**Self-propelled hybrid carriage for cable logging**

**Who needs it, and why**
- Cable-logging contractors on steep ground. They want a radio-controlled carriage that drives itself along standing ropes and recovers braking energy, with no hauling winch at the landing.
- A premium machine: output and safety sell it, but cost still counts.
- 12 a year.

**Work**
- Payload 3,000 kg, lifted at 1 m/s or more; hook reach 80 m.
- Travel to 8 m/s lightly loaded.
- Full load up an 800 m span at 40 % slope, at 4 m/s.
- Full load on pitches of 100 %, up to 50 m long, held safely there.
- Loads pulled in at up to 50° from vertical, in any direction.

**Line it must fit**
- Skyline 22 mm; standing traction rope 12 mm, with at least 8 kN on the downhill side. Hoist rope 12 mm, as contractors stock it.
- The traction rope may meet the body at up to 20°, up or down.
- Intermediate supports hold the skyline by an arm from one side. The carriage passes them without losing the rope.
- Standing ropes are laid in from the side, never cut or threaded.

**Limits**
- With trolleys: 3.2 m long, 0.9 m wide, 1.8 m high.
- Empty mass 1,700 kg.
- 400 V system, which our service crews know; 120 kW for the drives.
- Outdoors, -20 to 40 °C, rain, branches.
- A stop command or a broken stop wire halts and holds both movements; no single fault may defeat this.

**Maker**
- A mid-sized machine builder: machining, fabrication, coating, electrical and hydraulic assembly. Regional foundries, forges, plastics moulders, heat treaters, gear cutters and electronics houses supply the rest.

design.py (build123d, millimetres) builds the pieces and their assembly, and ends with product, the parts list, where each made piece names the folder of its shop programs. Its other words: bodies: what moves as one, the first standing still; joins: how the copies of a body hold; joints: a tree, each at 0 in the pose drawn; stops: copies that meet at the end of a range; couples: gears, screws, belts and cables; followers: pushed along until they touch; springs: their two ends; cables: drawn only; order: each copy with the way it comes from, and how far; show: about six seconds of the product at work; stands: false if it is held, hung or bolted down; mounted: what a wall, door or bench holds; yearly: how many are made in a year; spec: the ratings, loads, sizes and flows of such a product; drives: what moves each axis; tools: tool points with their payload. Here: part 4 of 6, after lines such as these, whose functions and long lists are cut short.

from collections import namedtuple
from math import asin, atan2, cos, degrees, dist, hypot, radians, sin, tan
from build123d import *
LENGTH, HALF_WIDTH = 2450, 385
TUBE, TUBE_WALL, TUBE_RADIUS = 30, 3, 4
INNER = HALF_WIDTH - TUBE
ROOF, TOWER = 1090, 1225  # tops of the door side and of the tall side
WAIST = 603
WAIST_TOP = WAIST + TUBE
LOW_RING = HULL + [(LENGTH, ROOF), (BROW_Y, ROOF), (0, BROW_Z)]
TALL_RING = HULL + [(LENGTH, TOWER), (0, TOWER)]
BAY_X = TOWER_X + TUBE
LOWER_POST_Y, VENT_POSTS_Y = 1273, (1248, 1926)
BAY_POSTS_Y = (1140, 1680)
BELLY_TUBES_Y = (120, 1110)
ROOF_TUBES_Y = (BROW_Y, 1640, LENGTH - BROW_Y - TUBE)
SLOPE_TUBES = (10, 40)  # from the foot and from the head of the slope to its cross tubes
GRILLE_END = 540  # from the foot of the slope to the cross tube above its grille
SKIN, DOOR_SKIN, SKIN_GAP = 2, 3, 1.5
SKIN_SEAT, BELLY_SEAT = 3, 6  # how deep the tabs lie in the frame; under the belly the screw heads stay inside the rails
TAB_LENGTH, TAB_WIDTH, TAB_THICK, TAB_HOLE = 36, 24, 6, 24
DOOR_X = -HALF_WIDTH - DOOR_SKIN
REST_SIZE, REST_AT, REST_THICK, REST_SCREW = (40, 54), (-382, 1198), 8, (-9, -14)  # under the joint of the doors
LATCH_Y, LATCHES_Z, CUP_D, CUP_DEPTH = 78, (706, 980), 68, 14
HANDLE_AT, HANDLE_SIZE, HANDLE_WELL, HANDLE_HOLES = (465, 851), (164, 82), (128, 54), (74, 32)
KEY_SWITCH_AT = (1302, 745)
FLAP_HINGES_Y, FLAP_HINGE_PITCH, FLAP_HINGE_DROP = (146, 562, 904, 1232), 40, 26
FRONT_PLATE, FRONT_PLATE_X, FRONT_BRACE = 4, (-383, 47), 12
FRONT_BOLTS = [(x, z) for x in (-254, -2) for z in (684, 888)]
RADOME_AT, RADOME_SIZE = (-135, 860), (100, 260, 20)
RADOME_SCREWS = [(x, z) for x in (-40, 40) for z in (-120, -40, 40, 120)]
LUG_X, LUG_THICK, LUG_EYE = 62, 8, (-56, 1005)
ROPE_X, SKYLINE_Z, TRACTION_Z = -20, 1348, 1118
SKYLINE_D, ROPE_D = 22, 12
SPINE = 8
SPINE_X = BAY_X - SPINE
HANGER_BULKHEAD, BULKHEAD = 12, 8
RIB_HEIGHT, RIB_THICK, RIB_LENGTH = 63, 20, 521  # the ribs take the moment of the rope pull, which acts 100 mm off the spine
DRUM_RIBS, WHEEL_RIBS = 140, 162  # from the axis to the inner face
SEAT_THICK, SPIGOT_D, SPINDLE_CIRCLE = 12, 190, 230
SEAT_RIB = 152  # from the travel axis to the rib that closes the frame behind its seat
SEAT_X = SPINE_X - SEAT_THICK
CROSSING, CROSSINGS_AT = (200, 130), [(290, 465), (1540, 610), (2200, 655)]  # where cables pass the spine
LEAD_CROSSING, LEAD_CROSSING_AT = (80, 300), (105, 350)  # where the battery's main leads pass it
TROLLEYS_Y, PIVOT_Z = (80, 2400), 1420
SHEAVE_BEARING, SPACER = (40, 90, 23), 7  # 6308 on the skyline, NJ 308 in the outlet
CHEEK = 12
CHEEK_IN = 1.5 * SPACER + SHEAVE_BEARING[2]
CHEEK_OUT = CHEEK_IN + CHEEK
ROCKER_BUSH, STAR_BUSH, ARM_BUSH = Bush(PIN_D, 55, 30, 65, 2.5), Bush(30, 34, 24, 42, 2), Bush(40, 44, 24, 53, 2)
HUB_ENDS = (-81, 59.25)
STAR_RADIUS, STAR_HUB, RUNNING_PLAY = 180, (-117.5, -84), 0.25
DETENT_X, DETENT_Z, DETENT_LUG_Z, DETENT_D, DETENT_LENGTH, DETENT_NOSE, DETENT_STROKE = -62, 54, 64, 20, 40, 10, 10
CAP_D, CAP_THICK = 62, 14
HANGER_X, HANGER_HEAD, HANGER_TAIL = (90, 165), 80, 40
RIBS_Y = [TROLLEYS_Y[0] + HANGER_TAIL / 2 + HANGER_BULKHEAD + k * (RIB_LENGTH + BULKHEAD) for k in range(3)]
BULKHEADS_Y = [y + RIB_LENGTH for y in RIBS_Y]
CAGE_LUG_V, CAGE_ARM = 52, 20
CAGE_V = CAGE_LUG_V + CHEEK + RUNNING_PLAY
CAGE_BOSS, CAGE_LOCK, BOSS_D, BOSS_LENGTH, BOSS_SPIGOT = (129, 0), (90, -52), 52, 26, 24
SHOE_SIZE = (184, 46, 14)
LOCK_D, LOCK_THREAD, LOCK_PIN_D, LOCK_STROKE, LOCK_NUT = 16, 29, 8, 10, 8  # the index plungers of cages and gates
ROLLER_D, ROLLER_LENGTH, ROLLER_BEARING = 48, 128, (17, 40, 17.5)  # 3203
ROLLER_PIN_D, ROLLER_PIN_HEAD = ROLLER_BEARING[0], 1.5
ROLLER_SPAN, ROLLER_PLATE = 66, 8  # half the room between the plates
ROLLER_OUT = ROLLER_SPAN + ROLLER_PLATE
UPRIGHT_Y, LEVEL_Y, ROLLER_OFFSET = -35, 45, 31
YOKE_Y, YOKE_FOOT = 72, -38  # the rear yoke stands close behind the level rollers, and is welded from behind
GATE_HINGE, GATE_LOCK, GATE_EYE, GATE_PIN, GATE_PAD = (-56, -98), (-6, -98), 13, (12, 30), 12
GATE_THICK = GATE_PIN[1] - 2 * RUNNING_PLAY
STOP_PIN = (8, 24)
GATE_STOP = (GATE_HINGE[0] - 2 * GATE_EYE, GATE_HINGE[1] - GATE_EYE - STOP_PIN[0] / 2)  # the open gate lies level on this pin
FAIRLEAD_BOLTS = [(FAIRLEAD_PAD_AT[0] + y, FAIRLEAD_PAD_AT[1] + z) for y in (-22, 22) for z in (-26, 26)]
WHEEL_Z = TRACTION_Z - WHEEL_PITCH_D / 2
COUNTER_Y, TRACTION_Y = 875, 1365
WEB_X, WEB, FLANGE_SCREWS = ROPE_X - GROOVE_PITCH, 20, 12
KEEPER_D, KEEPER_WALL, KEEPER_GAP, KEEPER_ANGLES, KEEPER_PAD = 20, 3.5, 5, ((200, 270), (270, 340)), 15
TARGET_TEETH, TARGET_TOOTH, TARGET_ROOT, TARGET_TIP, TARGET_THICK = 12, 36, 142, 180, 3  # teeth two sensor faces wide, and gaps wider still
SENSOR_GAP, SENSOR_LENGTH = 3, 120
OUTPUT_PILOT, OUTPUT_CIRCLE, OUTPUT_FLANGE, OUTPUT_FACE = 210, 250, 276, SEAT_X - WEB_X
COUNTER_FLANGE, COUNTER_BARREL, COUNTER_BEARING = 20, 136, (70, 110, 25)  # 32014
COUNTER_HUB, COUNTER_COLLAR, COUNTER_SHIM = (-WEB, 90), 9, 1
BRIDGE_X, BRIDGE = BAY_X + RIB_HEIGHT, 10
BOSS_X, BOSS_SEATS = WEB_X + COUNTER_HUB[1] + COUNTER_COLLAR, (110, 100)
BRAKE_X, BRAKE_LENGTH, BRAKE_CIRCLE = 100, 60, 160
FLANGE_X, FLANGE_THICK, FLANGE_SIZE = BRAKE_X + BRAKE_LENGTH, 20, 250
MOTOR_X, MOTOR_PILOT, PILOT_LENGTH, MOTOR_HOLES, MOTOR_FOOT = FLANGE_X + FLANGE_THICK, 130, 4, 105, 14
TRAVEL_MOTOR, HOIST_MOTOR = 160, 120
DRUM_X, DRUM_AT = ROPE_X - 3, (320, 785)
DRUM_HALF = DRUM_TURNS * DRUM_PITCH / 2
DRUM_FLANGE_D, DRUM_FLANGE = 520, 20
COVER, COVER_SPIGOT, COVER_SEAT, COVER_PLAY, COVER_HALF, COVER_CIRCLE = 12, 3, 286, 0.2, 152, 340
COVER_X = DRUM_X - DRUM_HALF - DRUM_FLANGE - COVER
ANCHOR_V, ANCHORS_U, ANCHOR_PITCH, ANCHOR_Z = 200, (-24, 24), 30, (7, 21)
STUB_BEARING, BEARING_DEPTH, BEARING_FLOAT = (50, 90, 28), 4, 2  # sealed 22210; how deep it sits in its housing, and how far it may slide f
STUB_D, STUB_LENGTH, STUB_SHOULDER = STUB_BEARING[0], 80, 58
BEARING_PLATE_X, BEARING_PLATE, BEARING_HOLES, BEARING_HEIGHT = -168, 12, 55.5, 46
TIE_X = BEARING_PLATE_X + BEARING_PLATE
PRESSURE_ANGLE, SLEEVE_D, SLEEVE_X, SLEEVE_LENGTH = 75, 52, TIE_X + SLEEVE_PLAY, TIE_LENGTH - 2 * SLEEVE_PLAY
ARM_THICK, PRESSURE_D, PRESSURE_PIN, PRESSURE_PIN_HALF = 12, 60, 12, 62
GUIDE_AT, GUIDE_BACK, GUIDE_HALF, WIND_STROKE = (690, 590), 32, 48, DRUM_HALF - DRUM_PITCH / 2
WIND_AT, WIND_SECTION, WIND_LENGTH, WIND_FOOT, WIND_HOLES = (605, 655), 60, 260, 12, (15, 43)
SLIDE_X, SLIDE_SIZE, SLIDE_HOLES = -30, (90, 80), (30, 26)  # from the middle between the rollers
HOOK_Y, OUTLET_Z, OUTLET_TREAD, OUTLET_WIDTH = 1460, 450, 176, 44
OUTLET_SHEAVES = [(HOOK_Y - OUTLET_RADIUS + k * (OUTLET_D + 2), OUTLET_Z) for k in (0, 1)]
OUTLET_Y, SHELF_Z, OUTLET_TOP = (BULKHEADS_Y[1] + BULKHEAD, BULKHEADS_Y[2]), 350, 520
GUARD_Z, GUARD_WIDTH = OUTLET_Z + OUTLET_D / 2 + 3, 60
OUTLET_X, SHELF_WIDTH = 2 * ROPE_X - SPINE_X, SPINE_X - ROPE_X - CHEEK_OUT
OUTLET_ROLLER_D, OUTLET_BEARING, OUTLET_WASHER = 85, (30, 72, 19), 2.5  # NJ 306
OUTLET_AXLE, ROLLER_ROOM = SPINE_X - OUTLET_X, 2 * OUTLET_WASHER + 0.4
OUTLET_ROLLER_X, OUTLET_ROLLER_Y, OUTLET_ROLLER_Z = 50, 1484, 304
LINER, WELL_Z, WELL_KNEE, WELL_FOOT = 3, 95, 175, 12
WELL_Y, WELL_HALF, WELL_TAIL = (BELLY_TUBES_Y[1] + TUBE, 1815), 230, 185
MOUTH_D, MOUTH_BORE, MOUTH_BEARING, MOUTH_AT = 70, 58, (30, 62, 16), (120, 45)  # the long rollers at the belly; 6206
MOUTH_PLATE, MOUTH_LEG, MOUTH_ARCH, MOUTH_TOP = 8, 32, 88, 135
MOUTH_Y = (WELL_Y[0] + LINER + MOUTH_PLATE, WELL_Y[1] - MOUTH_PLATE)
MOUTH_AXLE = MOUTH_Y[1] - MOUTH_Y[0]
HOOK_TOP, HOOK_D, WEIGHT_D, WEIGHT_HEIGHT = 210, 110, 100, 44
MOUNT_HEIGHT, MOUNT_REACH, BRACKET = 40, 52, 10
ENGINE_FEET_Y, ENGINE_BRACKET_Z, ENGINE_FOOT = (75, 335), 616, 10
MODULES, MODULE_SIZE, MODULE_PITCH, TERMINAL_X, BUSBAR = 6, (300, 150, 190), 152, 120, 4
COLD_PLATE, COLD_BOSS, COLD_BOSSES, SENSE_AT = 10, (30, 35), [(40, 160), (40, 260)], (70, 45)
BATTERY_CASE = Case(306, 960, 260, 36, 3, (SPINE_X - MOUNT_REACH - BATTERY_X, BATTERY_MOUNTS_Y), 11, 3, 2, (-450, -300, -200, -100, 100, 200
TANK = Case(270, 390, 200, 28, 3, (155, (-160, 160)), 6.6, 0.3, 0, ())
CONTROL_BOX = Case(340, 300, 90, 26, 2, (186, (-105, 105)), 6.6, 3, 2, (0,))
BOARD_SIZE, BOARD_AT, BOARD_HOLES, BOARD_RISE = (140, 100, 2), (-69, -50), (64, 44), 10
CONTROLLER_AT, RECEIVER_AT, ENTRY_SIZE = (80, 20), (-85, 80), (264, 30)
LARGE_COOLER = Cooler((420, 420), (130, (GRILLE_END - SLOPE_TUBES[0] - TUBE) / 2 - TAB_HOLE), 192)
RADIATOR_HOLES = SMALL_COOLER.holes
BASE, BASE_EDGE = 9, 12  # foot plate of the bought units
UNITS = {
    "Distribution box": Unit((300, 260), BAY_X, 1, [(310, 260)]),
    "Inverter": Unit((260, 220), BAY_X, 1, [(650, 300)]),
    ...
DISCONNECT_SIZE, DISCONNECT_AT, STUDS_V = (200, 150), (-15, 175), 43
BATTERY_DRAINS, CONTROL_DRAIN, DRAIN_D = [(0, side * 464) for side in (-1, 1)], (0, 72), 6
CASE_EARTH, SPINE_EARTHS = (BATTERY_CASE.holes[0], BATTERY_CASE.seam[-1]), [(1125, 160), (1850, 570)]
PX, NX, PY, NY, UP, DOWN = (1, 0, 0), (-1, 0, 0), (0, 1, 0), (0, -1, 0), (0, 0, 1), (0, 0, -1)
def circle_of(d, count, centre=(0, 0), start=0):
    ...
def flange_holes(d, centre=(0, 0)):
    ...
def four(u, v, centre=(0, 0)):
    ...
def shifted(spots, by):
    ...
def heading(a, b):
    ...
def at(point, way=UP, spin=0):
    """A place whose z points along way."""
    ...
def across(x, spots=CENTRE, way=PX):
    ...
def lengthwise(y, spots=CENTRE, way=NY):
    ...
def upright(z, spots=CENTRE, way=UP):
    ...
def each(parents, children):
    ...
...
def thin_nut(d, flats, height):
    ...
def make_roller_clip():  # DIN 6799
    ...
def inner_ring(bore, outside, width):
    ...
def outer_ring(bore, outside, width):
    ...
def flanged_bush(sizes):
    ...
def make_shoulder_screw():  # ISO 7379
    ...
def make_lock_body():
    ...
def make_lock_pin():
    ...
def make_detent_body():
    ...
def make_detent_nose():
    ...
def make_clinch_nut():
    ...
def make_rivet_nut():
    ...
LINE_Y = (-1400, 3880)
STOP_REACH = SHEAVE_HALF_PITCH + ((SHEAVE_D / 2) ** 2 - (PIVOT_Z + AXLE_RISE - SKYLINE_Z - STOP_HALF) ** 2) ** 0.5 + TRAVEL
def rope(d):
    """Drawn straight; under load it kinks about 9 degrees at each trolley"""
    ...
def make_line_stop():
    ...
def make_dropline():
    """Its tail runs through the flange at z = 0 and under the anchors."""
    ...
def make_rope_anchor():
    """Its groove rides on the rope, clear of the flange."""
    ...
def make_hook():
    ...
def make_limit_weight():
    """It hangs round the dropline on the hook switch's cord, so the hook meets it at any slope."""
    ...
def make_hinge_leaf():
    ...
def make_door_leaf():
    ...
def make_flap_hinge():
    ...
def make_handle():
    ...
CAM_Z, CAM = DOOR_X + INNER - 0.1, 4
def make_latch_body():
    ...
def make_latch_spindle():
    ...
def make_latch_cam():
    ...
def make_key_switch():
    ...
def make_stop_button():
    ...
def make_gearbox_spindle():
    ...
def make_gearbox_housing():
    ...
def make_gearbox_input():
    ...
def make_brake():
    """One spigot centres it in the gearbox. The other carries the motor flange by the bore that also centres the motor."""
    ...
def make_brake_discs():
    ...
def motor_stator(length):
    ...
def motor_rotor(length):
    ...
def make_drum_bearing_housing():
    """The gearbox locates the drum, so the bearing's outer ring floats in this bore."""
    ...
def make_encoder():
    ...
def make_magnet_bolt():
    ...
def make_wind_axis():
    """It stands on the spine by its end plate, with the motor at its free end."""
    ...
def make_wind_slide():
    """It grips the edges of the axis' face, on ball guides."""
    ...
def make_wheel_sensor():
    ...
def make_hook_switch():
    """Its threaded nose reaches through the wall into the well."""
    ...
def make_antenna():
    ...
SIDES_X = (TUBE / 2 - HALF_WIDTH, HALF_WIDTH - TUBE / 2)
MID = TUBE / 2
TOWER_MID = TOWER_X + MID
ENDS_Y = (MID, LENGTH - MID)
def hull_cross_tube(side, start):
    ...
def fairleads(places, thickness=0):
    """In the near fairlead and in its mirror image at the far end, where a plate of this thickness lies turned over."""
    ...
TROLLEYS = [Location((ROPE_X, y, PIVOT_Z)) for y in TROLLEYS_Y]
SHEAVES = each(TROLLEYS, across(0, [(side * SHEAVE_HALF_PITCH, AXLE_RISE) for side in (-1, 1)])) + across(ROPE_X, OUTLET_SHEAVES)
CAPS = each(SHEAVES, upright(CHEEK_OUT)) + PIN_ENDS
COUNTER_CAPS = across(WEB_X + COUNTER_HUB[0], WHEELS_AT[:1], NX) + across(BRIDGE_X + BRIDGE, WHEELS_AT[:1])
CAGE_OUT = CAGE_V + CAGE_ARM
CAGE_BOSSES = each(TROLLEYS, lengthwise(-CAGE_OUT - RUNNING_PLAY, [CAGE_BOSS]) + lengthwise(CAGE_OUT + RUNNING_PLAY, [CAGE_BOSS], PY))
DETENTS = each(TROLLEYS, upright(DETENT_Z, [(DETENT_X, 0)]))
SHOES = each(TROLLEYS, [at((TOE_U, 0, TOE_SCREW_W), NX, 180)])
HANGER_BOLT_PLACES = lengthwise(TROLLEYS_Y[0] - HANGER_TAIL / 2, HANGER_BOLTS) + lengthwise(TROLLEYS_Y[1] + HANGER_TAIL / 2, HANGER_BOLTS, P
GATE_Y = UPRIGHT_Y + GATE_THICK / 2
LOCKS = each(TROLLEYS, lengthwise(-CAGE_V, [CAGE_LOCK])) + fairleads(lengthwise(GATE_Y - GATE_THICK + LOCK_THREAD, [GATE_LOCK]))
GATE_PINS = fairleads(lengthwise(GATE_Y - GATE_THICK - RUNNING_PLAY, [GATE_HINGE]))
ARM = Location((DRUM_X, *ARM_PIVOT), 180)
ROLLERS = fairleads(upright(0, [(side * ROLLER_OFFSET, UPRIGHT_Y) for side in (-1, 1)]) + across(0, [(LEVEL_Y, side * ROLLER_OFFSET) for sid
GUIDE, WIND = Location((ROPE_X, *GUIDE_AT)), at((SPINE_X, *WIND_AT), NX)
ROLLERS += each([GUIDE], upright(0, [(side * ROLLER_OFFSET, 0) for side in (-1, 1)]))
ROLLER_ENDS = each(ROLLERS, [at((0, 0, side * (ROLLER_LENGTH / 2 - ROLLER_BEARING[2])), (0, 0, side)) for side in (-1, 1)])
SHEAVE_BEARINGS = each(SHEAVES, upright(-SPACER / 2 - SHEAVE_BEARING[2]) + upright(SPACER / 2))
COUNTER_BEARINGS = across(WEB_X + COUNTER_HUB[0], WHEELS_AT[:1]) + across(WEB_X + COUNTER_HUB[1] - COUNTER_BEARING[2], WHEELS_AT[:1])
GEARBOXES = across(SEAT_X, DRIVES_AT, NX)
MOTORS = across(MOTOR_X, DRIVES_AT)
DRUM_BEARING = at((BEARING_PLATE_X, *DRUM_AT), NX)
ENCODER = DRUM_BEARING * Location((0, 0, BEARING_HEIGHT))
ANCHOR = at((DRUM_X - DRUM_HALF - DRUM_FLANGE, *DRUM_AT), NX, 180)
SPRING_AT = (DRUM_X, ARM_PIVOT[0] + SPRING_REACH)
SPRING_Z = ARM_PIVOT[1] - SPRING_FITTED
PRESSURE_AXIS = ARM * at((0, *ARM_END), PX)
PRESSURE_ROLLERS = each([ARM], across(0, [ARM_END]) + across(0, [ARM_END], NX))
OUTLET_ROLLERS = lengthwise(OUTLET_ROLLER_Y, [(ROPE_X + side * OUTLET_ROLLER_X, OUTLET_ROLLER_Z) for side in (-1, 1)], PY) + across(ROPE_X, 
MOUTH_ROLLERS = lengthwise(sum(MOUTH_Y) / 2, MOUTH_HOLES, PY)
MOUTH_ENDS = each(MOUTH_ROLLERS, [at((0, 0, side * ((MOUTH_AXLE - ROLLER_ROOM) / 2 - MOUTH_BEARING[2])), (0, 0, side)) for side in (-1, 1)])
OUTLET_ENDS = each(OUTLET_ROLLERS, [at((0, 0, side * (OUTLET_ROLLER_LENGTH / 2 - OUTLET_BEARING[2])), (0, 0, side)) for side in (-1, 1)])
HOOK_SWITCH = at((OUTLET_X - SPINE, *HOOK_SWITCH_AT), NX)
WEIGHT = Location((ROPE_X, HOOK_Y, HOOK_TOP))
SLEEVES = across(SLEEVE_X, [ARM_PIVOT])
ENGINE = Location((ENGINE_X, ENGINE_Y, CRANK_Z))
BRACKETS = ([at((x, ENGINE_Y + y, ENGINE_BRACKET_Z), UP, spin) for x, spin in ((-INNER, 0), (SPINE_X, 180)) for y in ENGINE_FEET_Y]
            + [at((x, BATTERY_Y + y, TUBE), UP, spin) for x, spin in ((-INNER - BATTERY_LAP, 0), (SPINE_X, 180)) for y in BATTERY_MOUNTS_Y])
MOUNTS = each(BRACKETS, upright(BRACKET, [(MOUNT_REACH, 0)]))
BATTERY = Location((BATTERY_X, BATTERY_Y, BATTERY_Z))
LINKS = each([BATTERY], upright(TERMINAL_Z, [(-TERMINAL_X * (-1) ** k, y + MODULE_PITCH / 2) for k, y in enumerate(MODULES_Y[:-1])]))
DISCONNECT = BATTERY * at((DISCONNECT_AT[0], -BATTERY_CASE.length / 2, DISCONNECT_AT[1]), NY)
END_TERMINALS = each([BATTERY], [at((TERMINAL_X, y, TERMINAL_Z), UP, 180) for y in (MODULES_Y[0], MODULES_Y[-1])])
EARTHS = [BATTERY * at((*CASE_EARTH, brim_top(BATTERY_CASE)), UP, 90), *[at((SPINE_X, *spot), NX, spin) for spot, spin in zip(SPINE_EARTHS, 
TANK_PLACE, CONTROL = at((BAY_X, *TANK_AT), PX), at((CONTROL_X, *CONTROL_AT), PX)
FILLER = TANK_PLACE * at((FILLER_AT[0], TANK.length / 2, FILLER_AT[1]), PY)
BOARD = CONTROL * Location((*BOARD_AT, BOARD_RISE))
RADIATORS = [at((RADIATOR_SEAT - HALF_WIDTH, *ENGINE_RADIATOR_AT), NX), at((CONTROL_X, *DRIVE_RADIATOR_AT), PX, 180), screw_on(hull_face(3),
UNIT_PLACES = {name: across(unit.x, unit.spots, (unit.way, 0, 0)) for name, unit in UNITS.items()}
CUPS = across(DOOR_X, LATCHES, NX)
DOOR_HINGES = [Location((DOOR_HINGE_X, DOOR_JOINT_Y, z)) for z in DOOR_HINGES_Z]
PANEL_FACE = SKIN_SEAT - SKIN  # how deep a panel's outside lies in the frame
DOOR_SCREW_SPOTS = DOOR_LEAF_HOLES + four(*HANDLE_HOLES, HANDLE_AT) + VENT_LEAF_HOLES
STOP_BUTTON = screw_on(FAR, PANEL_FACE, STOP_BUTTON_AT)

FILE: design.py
KEY_SWITCH = at((DOOR_X, *KEY_SWITCH_AT), NX)
FRONT_Y = -FRONT_PLATE


def behind(places, depth):
    return each(places, upright(-depth, way=DOWN))


def panel_place(name):
    return [sunk(OPENINGS[name].face, OPENINGS[name].seat - SKIN, SKIN)]


def strip_places(name):
    """The far one lies turned over."""
    return each(panel_place(name), [Location(), Location((0, 0, SKIN), (0, 180, 0))])


def seal_places(place, case):
    return each([place], [Location((0, side * case.length / 2, 0), 90 - 90 * side) for side in (-1, 1)])


def gasket_places(place, case):
    return each([place], [Location((0, 0, case.sheet), spin) for spin in (0, 180)])


SEAMS = [(BATTERY, BATTERY_CASE, [hole for hole in seam_holes(BATTERY_CASE) if hole != CASE_EARTH]), (CONTROL, CONTROL_BOX, seam_holes(CONTROL_BOX))]
PLACES = {
    "Skyline": [at((ROPE_X, LINE_Y[0], SKYLINE_Z), PY)],
    "Traction rope": [at((ROPE_X, LINE_Y[0], TRACTION_Z), PY)],
    "Line stop": [at((ROPE_X, y + side * STOP_REACH, SKYLINE_Z), (0, side, 0)) for y, side in zip(TROLLEYS_Y, (-1, 1))],
    # Frame
    **{name: [ring_place(LOW_RING, k, x) for x in SIDES_X] for k, name in enumerate(HULL_TUBES)},
    **{name: [ring_place(LOW_RING, k, SIDES_X[0])] for k, name in enumerate(["Rear post", "Top rail", "Brow tube", "Front post"], 5)},
    **{name: [ring_place(TALL_RING, k, SIDES_X[1])] for k, name in enumerate(["Tall rear post", "Tall rail", "Tall front post"], 5)},
    **{name: [member((x, TUBE, WAIST + MID), (x, LENGTH, WAIST + MID))] for name, x in zip(("Hinge rail", "Waist rail"), SIDES_X)},
    "Cross tube": [Location((-INNER, MID, WAIST + MID)), *[Location((-INNER, y + MID, MID)) for y in BELLY_TUBES_Y],
                   hull_cross_tube(3, SLOPE_TUBES[0]), hull_cross_tube(3, HULL_SIDES[3] - SLOPE_TUBES[1]), Location((-INNER, LENGTH - MID, TAIL_TOP - MID)), hull_cross_tube(3, GRILLE_END)],
    "Lower post": [member((x, LOWER_POST_Y + MID, TUBE), (x, LOWER_POST_Y + MID, WAIST)) for x in SIDES_X],
    "Vent post": [member((SIDES_X[0], y + MID, WAIST_TOP), (SIDES_X[0], y + MID, ROOF)) for y in VENT_POSTS_Y],
    "Bay post": [member((SIDES_X[1], y + MID, WAIST_TOP), (SIDES_X[1], y + MID, TOWER)) for y in BAY_POSTS_Y],
    "Tower front post": [member((TOWER_MID, MID, WAIST_TOP), (TOWER_MID, MID, TOWER))],
    "Tower rear post": [member((TOWER_MID, LENGTH - MID, TAIL_TOP), (TOWER_MID, LENGTH - MID, TOWER))],
    "Tower rail": [member((TOWER_MID, TUBE, TOWER - MID), (TOWER_MID, LENGTH, TOWER - MID))],
    "Tower tube": [Location((BAY_X, y, TOWER - MID)) for y in ENDS_Y],
    "Roof tube": [Location((-INNER, y + MID, ROOF - MID)) for y in ROOF_TUBES_Y],
    "Tab": [sunk(f.face, f.depth, TAB_THICK, f.root, f.angle) for f in FIXINGS],
    "Spine": across(SPINE_X),
    "Hanger bulkhead": lengthwise(RIBS_Y[0]) + lengthwise(TROLLEYS_Y[1] - HANGER_TAIL / 2),
    "Bulkhead": lengthwise(RIBS_Y[1]),
    "Outlet bulkhead": [place for y in BULKHEADS_Y[1:] for place in lengthwise(y + BULKHEAD)],
    "Rib": [Location((BAY_X, y, level)) for y, z, offset in zip(RIBS_Y, (DRUM_AT[1], WHEEL_Z, WHEEL_Z), (DRUM_RIBS, WHEEL_RIBS, WHEEL_RIBS)) for level in (z - offset - RIB_THICK, z + offset)],
    "Bridge": across(BRIDGE_X, WHEELS_AT[:1]),
    "Axle boss": across(BOSS_X, WHEELS_AT[:1]),
    "Gearbox seat": across(SEAT_X, [DRUM_AT]),
    "Travel seat": across(SEAT_X, WHEELS_AT[1:]),
    "Seat rib": [at((BAY_X, TRACTION_Y + SEAT_RIB, WHEEL_Z), PY, -90)],
    "Keeper pad": across(SPINE_X - KEEPER_PAD, KEEPERS_AT),
    "Fairlead pad": fairleads(across(ROLLER_OUT), SPINE_X - ROPE_X - ROLLER_OUT),
    "Mount bracket": BRACKETS,
    "Front brace": lengthwise(FRONT_BRACE),
    "Door rest": upright(WAIST_TOP, [REST_AT]),
    "Tow lug": [at((LUG_X, 0, LUG_EYE[1]), PX), at((LUG_X + LUG_THICK, LENGTH, LUG_EYE[1]), NX, 180)],
    "Outlet wall": across(OUTLET_X - SPINE),
    "Outlet arm": [place for y in BULKHEADS_Y[1:] for place in lengthwise(y + BULKHEAD)],
    "Outlet cheek": across(ROPE_X - CHEEK_OUT) + across(ROPE_X + CHEEK_IN),
    "Rope guard": upright(GUARD_Z, [(ROPE_X, OUTLET_SHEAVES[0][0])]),
    "Outlet shelf": upright(SHELF_Z, [(OUTLET_X + SHELF_WIDTH / 2, 0), (SPINE_X - SHELF_WIDTH / 2, 0)]),
    "Wall funnel": [Location()], "Spine funnel": [Location()],
    "Well front": lengthwise(WELL_Y[0] + LINER),
    "Mouth plate": [at((ROPE_X, y, 0), NY) for y in (MOUTH_Y[0], WELL_Y[1])],
    "Well cover": [Location((0, *COVER_LINE[0]), (heading(*COVER_LINE), 0, 0))],
    "Roller lug": [place for y in (OUTLET_ROLLER_Y - OUTLET_AXLE / 2 - CHEEK, OUTLET_ROLLER_Y + OUTLET_AXLE / 2) for place in (at((ROPE_X, y, 0), PY, 180), at((ROPE_X, y + CHEEK, 0), NY))],
    "Spring seat": upright(SPRING_Z - SPINE, [SPRING_AT]),
    # Skin
    **{name: panel_place(name) for name in OPENINGS if not (name.startswith("Far ") and name.endswith("strip"))},
    **{name: strip_places(name) for name in ("Belly strip", "Keel strip")},
    "Panel screw": [screw_on(f.face, f.depth - SKIN, hole_of(f)) for f in PANEL_FIXINGS],
    **{name: across(SKIN_SEAT - HALF_WIDTH, holes[:1]) for name, holes in STIFFENER_HOLES.items()},
    "Stiffener screw": [screw_on(LEFT, PANEL_FACE, hole) for holes in STIFFENER_HOLES.values() for hole in holes],
    "Roof upstand": panel_place("Front roof"),
    "Wheel hood": [Location()],
    "Hood screw": upright(ROOF - PANEL_FACE + SKIN, HOOD_HOLES),
    "Hood nut": upright(ROOF - SKIN_SEAT, HOOD_HOLES, DOWN),
    "Front plate": lengthwise(0),
    "Front washer": lengthwise(FRONT_Y, FRONT_BOLTS),
    "Front bolt": lengthwise(FRONT_Y - 2.5, FRONT_BOLTS),
    "Radome": lengthwise(FRONT_Y, [RADOME_AT]),
    "Antenna": lengthwise(FRONT_Y, [RADOME_AT]),
    "Radome screw": lengthwise(FRONT_Y - RADOME_SIZE[2], shifted(RADOME_SCREWS, RADOME_AT)),
    "Door": across(DOOR_X),
    "Latch cup": CUPS, "Latch body": CUPS, "Latch spindle": CUPS, "Latch cam": CUPS,
    "Cam screw": behind(CUPS, CAM - CAM_Z),
    "Panel nut": behind(CUPS, CUP_DEPTH + DOOR_SKIN) + behind([KEY_SWITCH], DOOR_SKIN) + behind([STOP_BUTTON], SKIN),
    "Handle": across(DOOR_X, [HANDLE_AT], NX),
    "Hinge leaf": DOOR_HINGES, "Door leaf": DOOR_HINGES,
    "Door screw": across(DOOR_X - 3, DOOR_SCREW_SPOTS, NX),
    "Door nut": across(-HALF_WIDTH, DOOR_SCREW_SPOTS),
    "Vent door": across(DOOR_X),
    "Vent screw": across(DOOR_X, [hole_of(f) for f in VENT_FIXINGS], NX),
    "Rest screw": upright(WAIST_TOP + REST_THICK, shifted([REST_SCREW], REST_AT)),
    "Key switch": [KEY_SWITCH],
    "Stop button": [STOP_BUTTON],
    "Flap hinge": across(-HALF_WIDTH, [(y, WAIST) for y in FLAP_HINGES_Y], NX),
    "Flap screw": across(PANEL_FACE - HALF_WIDTH - 3, FLAP_PANEL_HOLES, NX) + across(-HALF_WIDTH - 3, FLAP_RAIL_HOLES, NX),
    "Rivet nut": across(-HALF_WIDTH, FLAP_RAIL_HOLES, NX),
    "Flap nut": across(SKIN_SEAT - HALF_WIDTH, FLAP_PANEL_HOLES),
    # Trolleys and sheaves
    "Hanger": [at((0, y, PIVOT_Z), NY) for y in TROLLEYS_Y],
    "Hanger bolt": HANGER_BOLT_PLACES,
    "Hanger nut": behind(HANGER_BOLT_PLACES, HANGER_TAIL + HANGER_BULKHEAD),
    "Pivot pin": each(TROLLEYS, across(0)),
    "Rocker hub": each(TROLLEYS, across(0)),
    "Thrust collar": each(TROLLEYS, across(0)),
    "Rocker bush": each(TROLLEYS, across(HUB_ENDS[0], way=NX) + across(HUB_ENDS[1])),
    "Arm bush": each(SLEEVES, upright(0, way=DOWN) + upright(SLEEVE_LENGTH)),
    "Rocker cheek": each(TROLLEYS, across(-CHEEK_OUT) + across(CHEEK_IN)),
    "Detent lug": each(TROLLEYS, upright(DETENT_LUG_Z)),
    "Detent body": DETENTS, "Detent nose": DETENTS,
    "Cage lug": each(TROLLEYS, lengthwise(-CAGE_LUG_V) + lengthwise(CAGE_LUG_V + CHEEK)),
    "Cage arm": each(TROLLEYS, lengthwise(-CAGE_V) + lengthwise(CAGE_OUT)),
    "Cage boss": CAGE_BOSSES,
    "Cage bolt": each(CAGE_BOSSES, upright(BOSS_LENGTH - 13)),
    "Lock body": LOCKS, "Lock pin": LOCKS,
    "Lock nut": each(LOCKS[:2], upright(CAGE_ARM)),
    "Shoe": SHOES,
    "Shoe screw": each(SHOES, upright(SHOE_SIZE[2] - SHOE_SINK, SHOE_HOLES[::3])),
    "Star": each(TROLLEYS, across(0)),
    "Star bush": each(TROLLEYS, across(STAR_HUB[0], way=NX)),
    "Skyline sheave": SHEAVES[:4], "Outlet sheave": SHEAVES[4:],
    "Sheave axle": SHEAVES,
    "Sheave bearing inner": SHEAVE_BEARINGS[:8], "Sheave bearing outer": SHEAVE_BEARINGS[:8],
    "Hoist bearing inner": SHEAVE_BEARINGS[8:], "Hoist bearing outer": SHEAVE_BEARINGS[8:],
    "Sheave spacer": SHEAVES, "Axle bush": SHEAVES,
    "End cap": CAPS,
    "End screw": each(CAPS + COUNTER_CAPS, upright(CAP_THICK)),
    # Fairleads and rollers
    "Fairlead cheek": fairleads(across(ROLLER_SPAN), ROLLER_PLATE),
    "Fairlead plate": fairleads([Location((0, UPRIGHT_Y, z)) for z in (-ROLLER_OUT, ROLLER_SPAN)], ROLLER_PLATE),
    "Front yoke": fairleads(lengthwise(0), ROLLER_PLATE),
    "Rear yoke": fairleads(lengthwise(YOKE_Y + ROLLER_PLATE), ROLLER_PLATE),
    "Upper half cheek": fairleads(across(-ROLLER_OUT), ROLLER_PLATE),
    "Lower half cheek": fairleads(across(-ROLLER_SPAN, way=NX), ROLLER_PLATE),
    "Gate pad": fairleads(lengthwise(-ROLLER_PLATE), GATE_PAD),
    "Stop pin": fairleads(lengthwise(-ROLLER_PLATE, [GATE_STOP]), STOP_PIN[1]),
    "Gate": fairleads(lengthwise(GATE_Y), GATE_THICK),
    "Gate screw": GATE_PINS,
    "Fairlead screw": fairleads(across(ROLLER_SPAN, FAIRLEAD_BOLTS, NX)),
    "Roller": ROLLERS, "Roller pin": ROLLERS, "Roller spacer": ROLLERS,
    "Roller bearing inner": ROLLER_ENDS, "Roller bearing outer": ROLLER_ENDS,
    "Roller washer": each(ROLLER_ENDS, upright(ROLLER_BEARING[2])),
    "Roller clip": each(ROLLERS, [at((0, 0, CLIP_Z - CLIP_GROOVE[1] + 0.05), UP, 90)]),
    # Travel drive
    "Rope wheel": across(WEB_X, WHEELS_AT),
    "Rope keeper": across(KEEPER_X, KEEPERS_AT),
    "Keeper screw": across(KEEPER_X, KEEPERS_AT, NX),
    "Target disc": across(WEB_X + COUNTER_FLANGE, WHEELS_AT[:1]),
    "Target screw": across(WEB_X + COUNTER_FLANGE + TARGET_THICK, shifted(TARGET_HOLES, WHEELS_AT[0])),
    "Wheel sensor": across(WEB_X + COUNTER_FLANGE + TARGET_THICK + SENSOR_GAP, [WHEEL_SENSOR_AT]),
    "Sensor nut": across(BAY_X, [WHEEL_SENSOR_AT]),
    "Counter hub": across(WEB_X, WHEELS_AT[:1]),
    "Counter axle": across(WEB_X, WHEELS_AT[:1]),
    "Counter bearing inner": COUNTER_BEARINGS, "Counter bearing outer": COUNTER_BEARINGS,
    "Counter shim": across(WEB_X + COUNTER_HUB[0] + COUNTER_BEARING[2], WHEELS_AT[:1]),
    "Counter spacer": across(WEB_X + COUNTER_HUB[0] + COUNTER_BEARING[2] + COUNTER_SHIM, WHEELS_AT[:1]),
    "Counter cap": COUNTER_CAPS,
    "Web screw": across(WEB_X - WEB, [hole for spot in DRIVES_AT + WHEELS_AT[:1] for hole in flange_holes(OUTPUT_CIRCLE, spot)], NX),
    **{f"{drive} gearbox {part}": [place] for drive, place in zip(("Travel", "Hoist"), GEARBOXES) for part in ("spindle", "housing", "input")},
    "Spindle screw": across(BAY_X, [hole for spot in DRIVES_AT for hole in flange_holes(SPINDLE_CIRCLE, spot)]),
    **{f"{drive} brake{part}": across(BRAKE_X, [spot]) for drive, spot in zip(("Travel", "Hoist"), DRIVES_AT) for part in ("", " discs")},
    "Motor flange": across(FLANGE_X, DRIVES_AT),
    "Brake screw": across(MOTOR_X - FLANGE_SINK, [hole for spot in DRIVES_AT for hole in circle_of(BRAKE_CIRCLE, 6, spot)]),
    **{f"{drive} motor {part}": [place] for drive, place in zip(("Travel", "Hoist"), MOTORS) for part in ("stator", "rotor")},
    "Motor screw": each(MOTORS, upright(MOTOR_FOOT, four(MOTOR_HOLES, MOTOR_HOLES))),
    # Hoist
    "Drum barrel": across(DRUM_X - DRUM_HALF, [DRUM_AT]),
    "Drum flange": across(DRUM_X + DRUM_HALF, [DRUM_AT]),
    "Anchor flange": each([ANCHOR], upright(-DRUM_FLANGE)),
    "Drum web": across(WEB_X - WEB, [DRUM_AT]),
    "Drum cover": across(COVER_X, [DRUM_AT]),
    "Drum stub": across(COVER_X, [DRUM_AT], NX),
    "Cover screw": each([ANCHOR], upright(COVER, COVER_HOLES)),
    "Dropline": [ANCHOR],
    "Rope anchor": each([ANCHOR], upright(0, [(u, ANCHOR_V) for u in ANCHORS_U])),
    "Anchor screw": each([ANCHOR], upright(ANCHOR_Z[1], ANCHOR_HOLES)),
    "Tie bar": across(TIE_X, shifted(TIES, DRUM_AT)),
    "Tie screw": across(BAY_X, shifted(TIES, DRUM_AT)) + across(BEARING_PLATE_X, shifted(TIES, DRUM_AT), NX)
                 + [place for rollers, plate in ((OUTLET_ROLLERS[:2], CHEEK), (OUTLET_ROLLERS[2:], SPINE))
                    for place in each(rollers, upright(-OUTLET_AXLE / 2 - plate, way=DOWN) + upright(OUTLET_AXLE / 2 + plate))],
    "Bearing plate": across(BEARING_PLATE_X, [DRUM_AT]),
    "Drum bearing housing": [DRUM_BEARING],
    **{f"Drum bearing {ring}": each([DRUM_BEARING], upright(BEARING_DEPTH)) for ring in ("inner", "outer")},
    "Bearing screw": each([DRUM_BEARING], upright(16, four(BEARING_HOLES, BEARING_HOLES))),
    "Magnet bolt": across(COVER_X - STUB_LENGTH, [DRUM_AT], NX),
    "Encoder": [ENCODER],
    "Encoder screw": each([ENCODER], upright(4, circle_of(84, 2))),
    "Arm sleeve": SLEEVES,
    "Pressure arm": each([ARM], across(-ARM_THICK / 2)),
    "Pressure pin": [PRESSURE_AXIS],
    "Pressure roller": PRESSURE_ROLLERS,
    "Pin washer": each(PRESSURE_ROLLERS, upright(PRESSURE_PIN_HALF)),
    "Pin screw": each(PRESSURE_ROLLERS, upright(PRESSURE_PIN_HALF + 1.6)),
    "Arm bridge": upright(ARM_PIVOT[1], [SPRING_AT]),
    "Pressure spring": upright(SPRING_Z, [SPRING_AT]),
    "Spring pilot": upright(SPRING_Z, [SPRING_AT]) + upright(ARM_PIVOT[1], [SPRING_AT], DOWN),
    "Wind axis": [WIND],
    "Wind slide": [GUIDE * at((SLIDE_X, -GUIDE_BACK - ROLLER_PLATE, WIND_AT[1] - GUIDE_AT[1]), PY)],
    "Guide back": each([GUIDE], lengthwise(-GUIDE_BACK)),
    "Guide plate": each([GUIDE], upright(-ROLLER_OUT) + upright(ROLLER_SPAN)),
    "Wind screw": each([GUIDE], lengthwise(-GUIDE_BACK, SLIDE_SCREWS, PY)) + each([WIND], upright(WIND_FOOT, four(*WIND_HOLES))),
    "Hook": upright(HOOK_TOP, [(ROPE_X, HOOK_Y)]),
    "Outlet roller": OUTLET_ROLLERS,
    "Outlet axle": each(OUTLET_ROLLERS, upright(-OUTLET_AXLE / 2)),
    "Outlet bearing inner": OUTLET_ENDS, "Outlet bearing outer": OUTLET_ENDS,

    "Outlet washer": each(OUTLET_ENDS, upright(OUTLET_BEARING[2])) + each(MOUTH_ENDS, upright(MOUTH_BEARING[2])),
    "Mouth roller": MOUTH_ROLLERS,
    "Mouth axle": each(MOUTH_ROLLERS, upright(-MOUTH_AXLE / 2)),
    "Mouth bearing inner": MOUTH_ENDS, "Mouth bearing outer": MOUTH_ENDS,
    "Mouth screw": each(MOUTH_ROLLERS, upright(-MOUTH_AXLE / 2 - MOUTH_PLATE - LINER, way=DOWN) + upright(MOUTH_AXLE / 2 + MOUTH_PLATE)),
    "Limit weight": [WEIGHT],
    "Hook switch": [HOOK_SWITCH],
    "Switch nut": behind([HOOK_SWITCH], SPINE),
    # Supply and control
    "Rubber mount": MOUNTS,
    "Mount screw": behind(MOUNTS, BRACKET) + each(MOUNTS[:4], upright(MOUNT_HEIGHT + ENGINE_FOOT)),
    "Case washer": each(MOUNTS[4:], upright(MOUNT_HEIGHT + BATTERY_CASE.sheet)) + each(MOUNTS[4:], upright(MOUNT_HEIGHT + brim_top(BATTERY_CASE))),
    "Case screw": each(MOUNTS[4:], upright(MOUNT_HEIGHT + brim_top(BATTERY_CASE) + 2)),
    "Battery gasket": gasket_places(BATTERY, BATTERY_CASE), "Control gasket": gasket_places(CONTROL, CONTROL_BOX),
    "Seam spacer": each([BATTERY], upright(BATTERY_CASE.sheet, seam_holes(BATTERY_CASE))) + each([CONTROL], upright(CONTROL_BOX.sheet, seam_holes(CONTROL_BOX) + case_holes(CONTROL_BOX))),
    "Seam screw": [screw for place, case, holes in SEAMS for screw in each([place], upright(brim_top(case), holes))],
    "Seam nut": [nut for place, case, holes in SEAMS for nut in each([place], upright(0, holes, DOWN))],
    "Drain valve": each([BATTERY], upright(0, BATTERY_DRAINS, DOWN)) + each([CONTROL], lengthwise(-CONTROL_BOX.length / 2, [CONTROL_DRAIN])),
    "Engine": [ENGINE], "Generator": [ENGINE], "Silencer": [ENGINE], "Air filter": [ENGINE],
    "Battery tray": [BATTERY], "Battery lid": [BATTERY],
    "Battery seal": seal_places(BATTERY, BATTERY_CASE),
    "Cold plate": each([BATTERY], upright(BATTERY_CASE.sheet)),
    "Battery module": each([BATTERY], [at((0, y, BATTERY_CASE.sheet + COLD_PLATE), UP, 180 * (k % 2)) for k, y in enumerate(MODULES_Y)]),  # every second one is turned, so each link joins minus to plus
    "Module screw": each([BATTERY], upright(0, MODULE_HOLES, DOWN)),
    "Busbar": LINKS[:2] + LINKS[3:], "Service socket": LINKS[2:3], "Service plug": LINKS[2:3],
    "Terminal screw": each(LINKS, upright(BUSBAR, BUSBAR_HOLES)) + each(END_TERMINALS, upright(BUSBAR)),
    "Power lug": END_TERMINALS,
    "Cable lug": EARTHS,
    "Earth screw": each(EARTHS, upright(3)),
    "Earth nut": behind(EARTHS[:1], brim_top(BATTERY_CASE)) + behind(EARTHS[1:], SPINE),
    "Window trim": across(SPINE_X, CROSSINGS_AT),
    "Lead trim": across(SPINE_X, [LEAD_CROSSING_AT]),
    "Battery disconnect": [DISCONNECT],
    "Disconnect screw": each([DISCONNECT], upright(-BATTERY_CASE.sheet, base_holes(DISCONNECT_SIZE), DOWN)),
    "Tank tray": [TANK_PLACE], "Tank shell": [TANK_PLACE],
    "Filler neck": [FILLER],
    "Filler cap": each([FILLER], upright(FILLER_LENGTH)),
    "Fuel spigot": each([TANK_PLACE], lengthwise(-TANK.length / 2, [TANK_OUTLET])),
    **UNIT_PLACES,
    "Unit screw": [screw for name, places in UNIT_PLACES.items() for screw in each(places, upright(BASE, base_holes(UNITS[name].size)))]
                  + each([TANK_PLACE], upright(2 * TANK.sheet, case_holes(TANK))),
    "Engine radiator": RADIATORS[:1], "Radiator": RADIATORS[1:2], "Slope radiator": RADIATORS[2:], "Engine fan": RADIATORS[:1], "Fan": RADIATORS[1:2], "Slope fan": RADIATORS[2:],
    "Standoff": across(BAY_X, STANDOFF_HOLES),
    "Standoff screw": each(RADIATORS[:2], upright(3, four(*RADIATOR_HOLES))) + each(RADIATORS[2:], upright(3, four(*LARGE_COOLER.holes)))
                      + each([CONTROL], upright(brim_top(CONTROL_BOX), case_holes(CONTROL_BOX))),
    "Control tray": [CONTROL], "Control lid": [CONTROL],
    "Control seal": seal_places(CONTROL, CONTROL_BOX),
    "Cable entry": each([CONTROL], lengthwise(-CONTROL_BOX.length / 2, [(0, ENTRY_Z)])),
    "Brake board": [BOARD],
    "Board standoff": each([CONTROL], upright(0, four(*BOARD_HOLES, BOARD_AT))),
    "Board screw": each([BOARD], upright(BOARD_SIZE[2], four(*BOARD_HOLES))),
    "Vehicle controller": each([CONTROL], upright(CONTROL_BOX.sheet, [CONTROLLER_AT])),
    "Radio receiver": each([CONTROL], upright(CONTROL_BOX.sheet, [RECEIVER_AT])),
    "Box screw": each([CONTROL], upright(0, BOX_UNIT_HOLES, DOWN)),
}


def copies(name, part):
    return [place * part for place in PLACES[name]]


if __name__ == "__main__":
    assembly = Compound(children=[
        *copies("Skyline", rope(SKYLINE_D)),  # Skyline
        *copies("Traction rope", rope(ROPE_D)),  # Traction rope
        *copies("Line stop", make_line_stop()),  # Line stop
        *copies("Chin tube", make_frame_tube("Chin tube")),  # Chin tube
        *copies("Belly rail", make_frame_tube("Belly rail")),  # Belly rail
        *copies("Keel tube", make_frame_tube("Keel tube")),  # Keel tube
        *copies("Slope tube", make_frame_tube("Slope tube")),  # Slope tube
        *copies("Tail tube", make_frame_tube("Tail tube")),  # Tail tube
        *copies("Rear post", make_frame_tube("Rear post")),  # Rear post
        *copies("Top rail", make_frame_tube("Top rail")),  # Top rail
        *copies("Brow tube", make_frame_tube("Brow tube")),  # Brow tube
        *copies("Front post", make_frame_tube("Front post")),  # Front post
        *copies("Tall rear post", make_frame_tube("Tall rear post")),  # Tall rear post
        *copies("Tall rail", make_frame_tube("Tall rail")),  # Tall rail
        *copies("Tall front post", make_frame_tube("Tall front post")),  # Tall front post
        *copies("Waist rail", make_frame_tube("Waist rail")),  # Waist rail
        *copies("Cross tube", make_frame_tube("Cross tube")),  # Cross tube
        *copies("Lower post", make_frame_tube("Lower post")),  # Lower post
        *copies("Vent post", make_frame_tube("Vent post")),  # Vent post
        *copies("Bay post", make_frame_tube("Bay post")),  # Bay post
        *copies("Tower front post", make_frame_tube("Tower front post")),  # Tower front post
        *copies("Tower rear post", make_frame_tube("Tower rear post")),  # Tower rear post
        *copies("Tower rail", make_frame_tube("Tower rail")),  # Tower rail
        *copies("Tower tube", make_frame_tube("Tower tube")),  # Tower tube
        *copies("Roof tube", make_frame_tube("Roof tube")),  # Roof tube
        *copies("Hinge rail", make_hinge_rail()),  # Hinge rail
        *copies("Tab", make_tab()),  # Tab
        *copies("Spine", make_spine()),  # Spine
        *copies("Hanger bulkhead", make_hanger_bulkhead()),  # Hanger bulkhead
        *copies("Bulkhead", make_bulkhead()),  # Bulkhead
        *copies("Outlet bulkhead", make_outlet_bulkhead()),  # Outlet bulkhead
        *copies("Rib", make_rib()),  # Rib
        *copies("Bridge", make_bridge()),  # Bridge
        *copies("Axle boss", make_axle_boss()),  # Axle boss
        *copies("Gearbox seat", make_gearbox_seat()),  # Gearbox seat
        *copies("Travel seat", make_travel_seat()),  # Travel seat
        *copies("Seat rib", make_seat_rib()),  # Seat rib
        *copies("Keeper pad", make_keeper_pad()),  # Keeper pad
        *copies("Fairlead pad", make_fairlead_pad()),  # Fairlead pad
        *copies("Mount bracket", make_mount_bracket()),  # Mount bracket
        *copies("Front brace", make_front_brace()),  # Front brace
        *copies("Door rest", make_door_rest()),  # Door rest
        *copies("Tow lug", make_tow_lug()),  # Tow lug
        *copies("Outlet wall", make_outlet_wall()),  # Outlet wall
        *copies("Outlet arm", make_outlet_arm()),  # Outlet arm
        *copies("Outlet cheek", make_outlet_cheek()),  # Outlet cheek
        *copies("Rope guard", make_rope_guard()),  # Rope guard
        *copies("Outlet shelf", make_outlet_shelf()),  # Outlet shelf
        *copies("Wall funnel", funnel(-1)),  # Wall funnel
        *copies("Spine funnel", funnel(1)),  # Spine funnel
        *copies("Well front", make_well_front()),  # Well front
        *copies("Mouth plate", make_mouth_plate()),  # Mouth plate
        *copies("Well cover", make_well_cover()),  # Well cover
        *copies("Roller lug", make_roller_lug()),  # Roller lug
        *copies("Spring seat", make_spring_seat()),  # Spring seat
        *copies("Front plate", make_front_plate()),  # Front plate
        *copies("Tower panel", make_plain_panel("Tower panel")),  # Tower panel
        *copies("Belly panel", make_plain_panel("Belly panel")),  # Belly panel
        *copies("Slope panel", make_plain_panel("Slope panel")),  # Slope panel
        *copies("Slope grille", make_slope_grille()),  # Slope grille
        *copies("Tail strip", make_plain_panel("Tail strip")),  # Tail strip
        *copies("Inverter panel", make_plain_panel("Inverter panel")),  # Inverter panel
        *copies("Travel panel", make_plain_panel("Travel panel")),  # Travel panel
        *copies("Hoist panel", make_plain_panel("Hoist panel")),  # Hoist panel
        *copies("Tank panel", make_plain_panel("Tank panel")),  # Tank panel
        *copies("Chin guard", make_plain_panel("Chin guard")),  # Chin guard
        *copies("Rear roof", make_plain_panel("Rear roof")),  # Rear roof
        *copies("Belly strip", make_plain_panel("Belly strip")),  # Belly strip
        *copies("Keel strip", make_keel_strip()),  # Keel strip
        *copies("Flap panel", make_flap_panel()),  # Flap panel
        *copies("Lower vent", make_lower_vent()),  # Lower vent
        *copies("Far lower vent", make_far_lower_vent()),  # Far lower vent
        *copies("Tail side panel", make_tail_side_panel()),  # Tail side panel
        *copies("Nose panel", make_nose_panel()),  # Nose panel
        *copies("Rear panel", make_rear_panel()),  # Rear panel
        *copies("Rear tower panel", make_rear_tower_panel()),  # Rear tower panel
        *copies("Door", make_door()),  # Door
        *copies("Vent door", make_vent_door()),  # Vent door
        *copies("Front roof", make_front_roof()),  # Front roof
        *copies("Tower roof", make_tower_roof()),  # Tower roof
        *copies("Wheel hood", make_wheel_hood()),  # Wheel hood
        *copies("Upper stiffener", make_stiffener("Upper stiffener")),  # Upper stiffener
        *copies("Lower stiffener", make_stiffener("Lower stiffener")),  # Lower stiffener
        *copies("Tail stiffener", make_stiffener("Tail stiffener")),  # Tail stiffener
        *copies("Latch cup", make_latch_cup()),  # Latch cup
        *copies("Radome", make_radome()),  # Radome
        *copies("Panel screw", button_screw(6, 10)),  # Panel screw
        *copies("Stiffener screw", button_screw(6, 10)),  # Stiffener screw
        *copies("Hood screw", button_screw(6, 10)),  # Hood screw
        *copies("Hood nut", make_clinch_nut()),  # Hood nut
        *copies("Front washer", plain_ring(13, 24, 2.5)),  # Front washer
        *copies("Front bolt", cap_screw(12, 20)),  # Front bolt
        *copies("Radome screw", button_screw(4, 25)),  # Radome screw
        *copies("Antenna", make_antenna()),  # Antenna
        *copies("Latch body", make_latch_body()),  # Latch body
        *copies("Latch spindle", make_latch_spindle()),  # Latch spindle
        *copies("Latch cam", make_latch_cam()),  # Latch cam
        *copies("Cam screw", button_screw(5, 12)),  # Cam screw
        *copies("Panel nut", thin_nut(22, 27, 5)),  # Panel nut
        *copies("Handle", make_handle()),  # Handle
        *copies("Hinge leaf", make_hinge_leaf()),  # Hinge leaf
        *copies("Door leaf", make_door_leaf()),  # Door leaf
        *copies("Door screw", button_screw(5, 12)),  # Door screw
        *copies("Door nut", lock_nut(5)),  # Door nut
        *copies("Vent screw", button_screw(6, 10)),  # Vent screw
        *copies("Rest screw", button_screw(5, 8)),  # Rest screw
        *copies("Key switch", make_key_switch()),  # Key switch
        *copies("Stop button", make_stop_button()),  # Stop button
        *copies("Flap hinge", make_flap_hinge()),  # Flap hinge
        *copies("Flap screw", button_screw(5, 16)),  # Flap screw
        *copies("Flap nut", lock_nut(5)),  # Flap nut
        *copies("Rivet nut", make_rivet_nut()),  # Rivet nut
        *copies("Hanger", make_hanger()),  # Hanger
        *copies("Hanger bolt", cap_screw(16, 75)),  # Hanger bolt
        *copies("Hanger nut", lock_nut(16)),  # Hanger nut
        *copies("Pivot pin", make_pivot_pin()),  # Pivot pin
        *copies("Sheave axle", make_sheave_axle()),  # Sheave axle
        *copies("Roller pin", make_roller_pin()),  # Roller pin
        *copies("Roller spacer", make_roller_spacer()),  # Roller spacer
        *copies("Counter axle", make_counter_axle()),  # Counter axle
        *copies("Sheave spacer", make_sheave_spacer()),  # Sheave spacer
        *copies("Axle bush", make_axle_bush()),  # Axle bush
        *copies("Thrust collar", make_thrust_collar()),  # Thrust collar
        *copies("End cap", make_end_cap()),  # End cap
        *copies("Cage boss", make_cage_boss()),  # Cage boss
        *copies("Counter hub", make_counter_hub()),  # Counter hub
        *copies("Counter spacer", make_counter_spacer()),  # Counter spacer
        *copies("Counter cap", make_counter_cap()),  # Counter cap
        *copies("Tie bar", make_tie_bar()),  # Tie bar
        *copies("Rocker hub", make_rocker_hub()),  # Rocker hub
        *copies("Rocker cheek", make_rocker_cheek()),  # Rocker cheek
        *copies("Cage lug", make_cage_lug()),  # Cage lug
        *copies("Detent lug", make_detent_lug()),  # Detent lug
        *copies("Cage arm", make_cage_arm()),  # Cage arm
        *copies("Bearing plate", make_bearing_plate()),  # Bearing plate
        *copies("Pressure arm", make_pressure_arm()),  # Pressure arm
        *copies("Arm bridge", make_arm_bridge()),  # Arm bridge
        *copies("Pressure pin", make_pressure_pin()),  # Pressure pin
        *copies("Pressure roller", make_pressure_roller()),  # Pressure roller
        *copies("Pin washer", plain_ring(6.4, 18, 1.6)),  # Pin washer
        *copies("Pin screw", button_screw(6, 12)),  # Pin screw
        *copies("Spring pilot", make_spring_pilot()),  # Spring pilot
        *copies("Fairlead cheek", make_fairlead_cheek()),  # Fairlead cheek
        *copies("Fairlead plate", make_fairlead_plate()),  # Fairlead plate
        *copies("Front yoke", make_front_yoke()),  # Front yoke
        *copies("Rear yoke", make_rear_yoke()),  # Rear yoke
        *copies("Upper half cheek", make_upper_half_cheek()),  # Upper half cheek
        *copies("Lower half cheek", make_lower_half_cheek()),  # Lower half cheek
        *copies("Gate pad", make_gate_pad()),  # Gate pad
        *copies("Gate", make_gate()),  # Gate
        *copies("Arm sleeve", make_sleeve()),  # Arm sleeve
        *copies("Outlet roller", make_outlet_roller()),  # Outlet roller
        *copies("Outlet axle", make_outlet_axle()),  # Outlet axle
        *copies("Outlet bearing inner", inner_ring(*OUTLET_BEARING)),  # Outlet bearing inner
        *copies("Outlet bearing outer", outer_ring(*OUTLET_BEARING)),  # Outlet bearing outer
        *copies("Outlet washer", plain_ring(OUTLET_BEARING[0] + 0.1, 42, OUTLET_WASHER)),  # Outlet washer
        *copies("Mouth roller", make_mouth_roller()),  # Mouth roller
        *copies("Mouth axle", make_mouth_axle()),  # Mouth axle
        *copies("Mouth bearing inner", inner_ring(*MOUTH_BEARING)),  # Mouth bearing inner
        *copies("Mouth bearing outer", outer_ring(*MOUTH_BEARING)),  # Mouth bearing outer
        *copies("Mouth screw", cap_screw(12, 35)),  # Mouth screw
        *copies("Shoe", make_shoe()),  # Shoe
        *copies("Star", make_star()),  # Star
        *copies("Skyline sheave", make_skyline_sheave()),  # Skyline sheave
        *copies("Outlet sheave", make_outlet_sheave()),  # Outlet sheave
        *copies("Roller", make_roller()),  # Roller
        *copies("Rocker bush", flanged_bush(ROCKER_BUSH)),  # Rocker bush
        *copies("Star bush", flanged_bush(STAR_BUSH)),  # Star bush
        *copies("Arm bush", flanged_bush(ARM_BUSH)),  # Arm bush
        *copies("Detent body", make_detent_body()),  # Detent body
        *copies("Detent nose", make_detent_nose()),  # Detent nose
        *copies("Lock body", make_lock_body()),  # Lock body
        *copies("Lock pin", make_lock_pin()),  # Lock pin
        *copies("Lock nut", thin_nut(LOCK_D, 24, LOCK_NUT)),  # Lock nut
        *copies("Gate screw", make_shoulder_screw()),  # Gate screw
        *copies("Stop pin", make_stop_pin()),  # Stop pin
        *copies("Cage bolt", cap_screw(12, 45)),  # Cage bolt
        *copies("Shoe screw", cap_screw(8, 20)),  # Shoe screw
        *copies("End screw", cap_screw(16, 40)),  # End screw
        *copies("Fairlead screw", cap_screw(12, 30)),  # Fairlead screw
        *copies("Sheave bearing inner", inner_ring(*SHEAVE_BEARING)),  # Sheave bearing inner
        *copies("Sheave bearing outer", outer_ring(*SHEAVE_BEARING)),  # Sheave bearing outer
        *copies("Hoist bearing inner", inner_ring(*SHEAVE_BEARING)),  # Hoist bearing inner
        *copies("Hoist bearing outer", outer_ring(*SHEAVE_BEARING)),  # Hoist bearing outer
        *copies("Roller bearing inner", inner_ring(*ROLLER_BEARING)),  # Roller bearing inner
        *copies("Roller bearing outer", outer_ring(*ROLLER_BEARING)),  # Roller bearing outer
        *copies("Counter bearing inner", inner_ring(*COUNTER_BEARING)),  # Counter bearing inner
        *copies("Counter bearing outer", outer_ring(*COUNTER_BEARING)),  # Counter bearing outer
        *copies("Roller washer", plain_ring(ROLLER_PIN_D + 0.1, 24, 1.8)),  # Roller washer
        *copies("Roller clip", make_roller_clip()),  # Roller clip
        *copies("Rope wheel", make_rope_wheel()),  # Rope wheel
        *copies("Rope keeper", make_rope_keeper()),  # Rope keeper
        *copies("Keeper screw", cap_screw(12, 120)),  # Keeper screw
        *copies("Target disc", make_target_disc()),  # Target disc
        *copies("Target screw", button_screw(6, 20)),  # Target screw
        *copies("Wheel sensor", make_wheel_sensor()),  # Wheel sensor
        *copies("Sensor nut", thin_nut(18, 24, 4)),  # Sensor nut
        *copies("Counter shim", plain_ring(COUNTER_BEARING[0] + 0.2, 90, COUNTER_SHIM)),  # Counter shim
        *copies("Web screw", cap_screw(16, 40)),  # Web screw
        *copies("Travel gearbox spindle", make_gearbox_spindle()),  # Travel gearbox spindle
        *copies("Travel gearbox housing", make_gearbox_housing()),  # Travel gearbox housing
        *copies("Travel gearbox input", make_gearbox_input()),  # Travel gearbox input
        *copies("Travel motor stator", motor_stator(TRAVEL_MOTOR)),  # Travel motor stator
        *copies("Travel motor rotor", motor_rotor(TRAVEL_MOTOR)),  # Travel motor rotor
        *copies("Hoist gearbox spindle", make_gearbox_spindle()),  # Hoist gearbox spindle
        *copies("Hoist gearbox housing", make_gearbox_housing()),  # Hoist gearbox housing
        *copies("Hoist gearbox input", make_gearbox_input()),  # Hoist gearbox input
        *copies("Hoist motor stator", motor_stator(HOIST_MOTOR)),  # Hoist motor stator
        *copies("Hoist motor rotor", motor_rotor(HOIST_MOTOR)),  # Hoist motor rotor
        *copies("Spindle screw", cap_screw(16, 40)),  # Spindle screw
        *copies("Travel brake", make_brake()),  # Travel brake
        *copies("Travel brake discs", make_brake_discs()),  # Travel brake discs
        *copies("Hoist brake", make_brake()),  # Hoist brake
        *copies("Hoist brake discs", make_brake_discs()),  # Hoist brake discs
        *copies("Motor flange", make_motor_flange()),  # Motor flange
        *copies("Brake screw", cap_screw(10, 90)),  # Brake screw
        *copies("Motor screw", cap_screw(12, 30)),  # Motor screw
        *copies("Drum barrel", make_drum_barrel()),  # Drum barrel
        *copies("Drum flange", make_drum_flange()),  # Drum flange
        *copies("Anchor flange", make_anchor_flange()),  # Anchor flange
        *copies("Drum web", make_drum_web()),  # Drum web
        *copies("Drum cover", make_drum_cover()),  # Drum cover
        *copies("Drum stub", make_drum_stub()),  # Drum stub
        *copies("Cover screw", cap_screw(10, 30)),  # Cover screw
        *copies("Dropline", make_dropline()),  # Dropline
        *copies("Rope anchor", make_rope_anchor()),  # Rope anchor
        *copies("Anchor screw", cap_screw(10, 35)),  # Anchor screw
        *copies("Tie screw", cap_screw(16, 35)),  # Tie screw
        *copies("Drum bearing housing", make_drum_bearing_housing()),  # Drum bearing housing
        *copies("Drum bearing inner", inner_ring(*STUB_BEARING)),  # Drum bearing inner
        *copies("Drum bearing outer", outer_ring(*STUB_BEARING)),  # Drum bearing outer
        *copies("Bearing screw", cap_screw(12, 30)),  # Bearing screw
        *copies("Encoder", make_encoder()),  # Encoder
        *copies("Magnet bolt", make_magnet_bolt()),  # Magnet bolt
        *copies("Encoder screw", button_screw(5, 12)),  # Encoder screw
        *copies("Pressure spring", make_pressure_spring()),  # Pressure spring
        *copies("Wind axis", make_wind_axis()),  # Wind axis
        *copies("Wind slide", make_wind_slide()),  # Wind slide
        *copies("Guide back", make_guide_back()),  # Guide back
        *copies("Guide plate", make_guide_plate()),  # Guide plate
        *copies("Wind screw", button_screw(8, 20)),  # Wind screw
        *copies("Hook", make_hook()),  # Hook
        *copies("Limit weight", make_limit_weight()),  # Limit weight
        *copies("Hook switch", make_hook_switch()),  # Hook switch
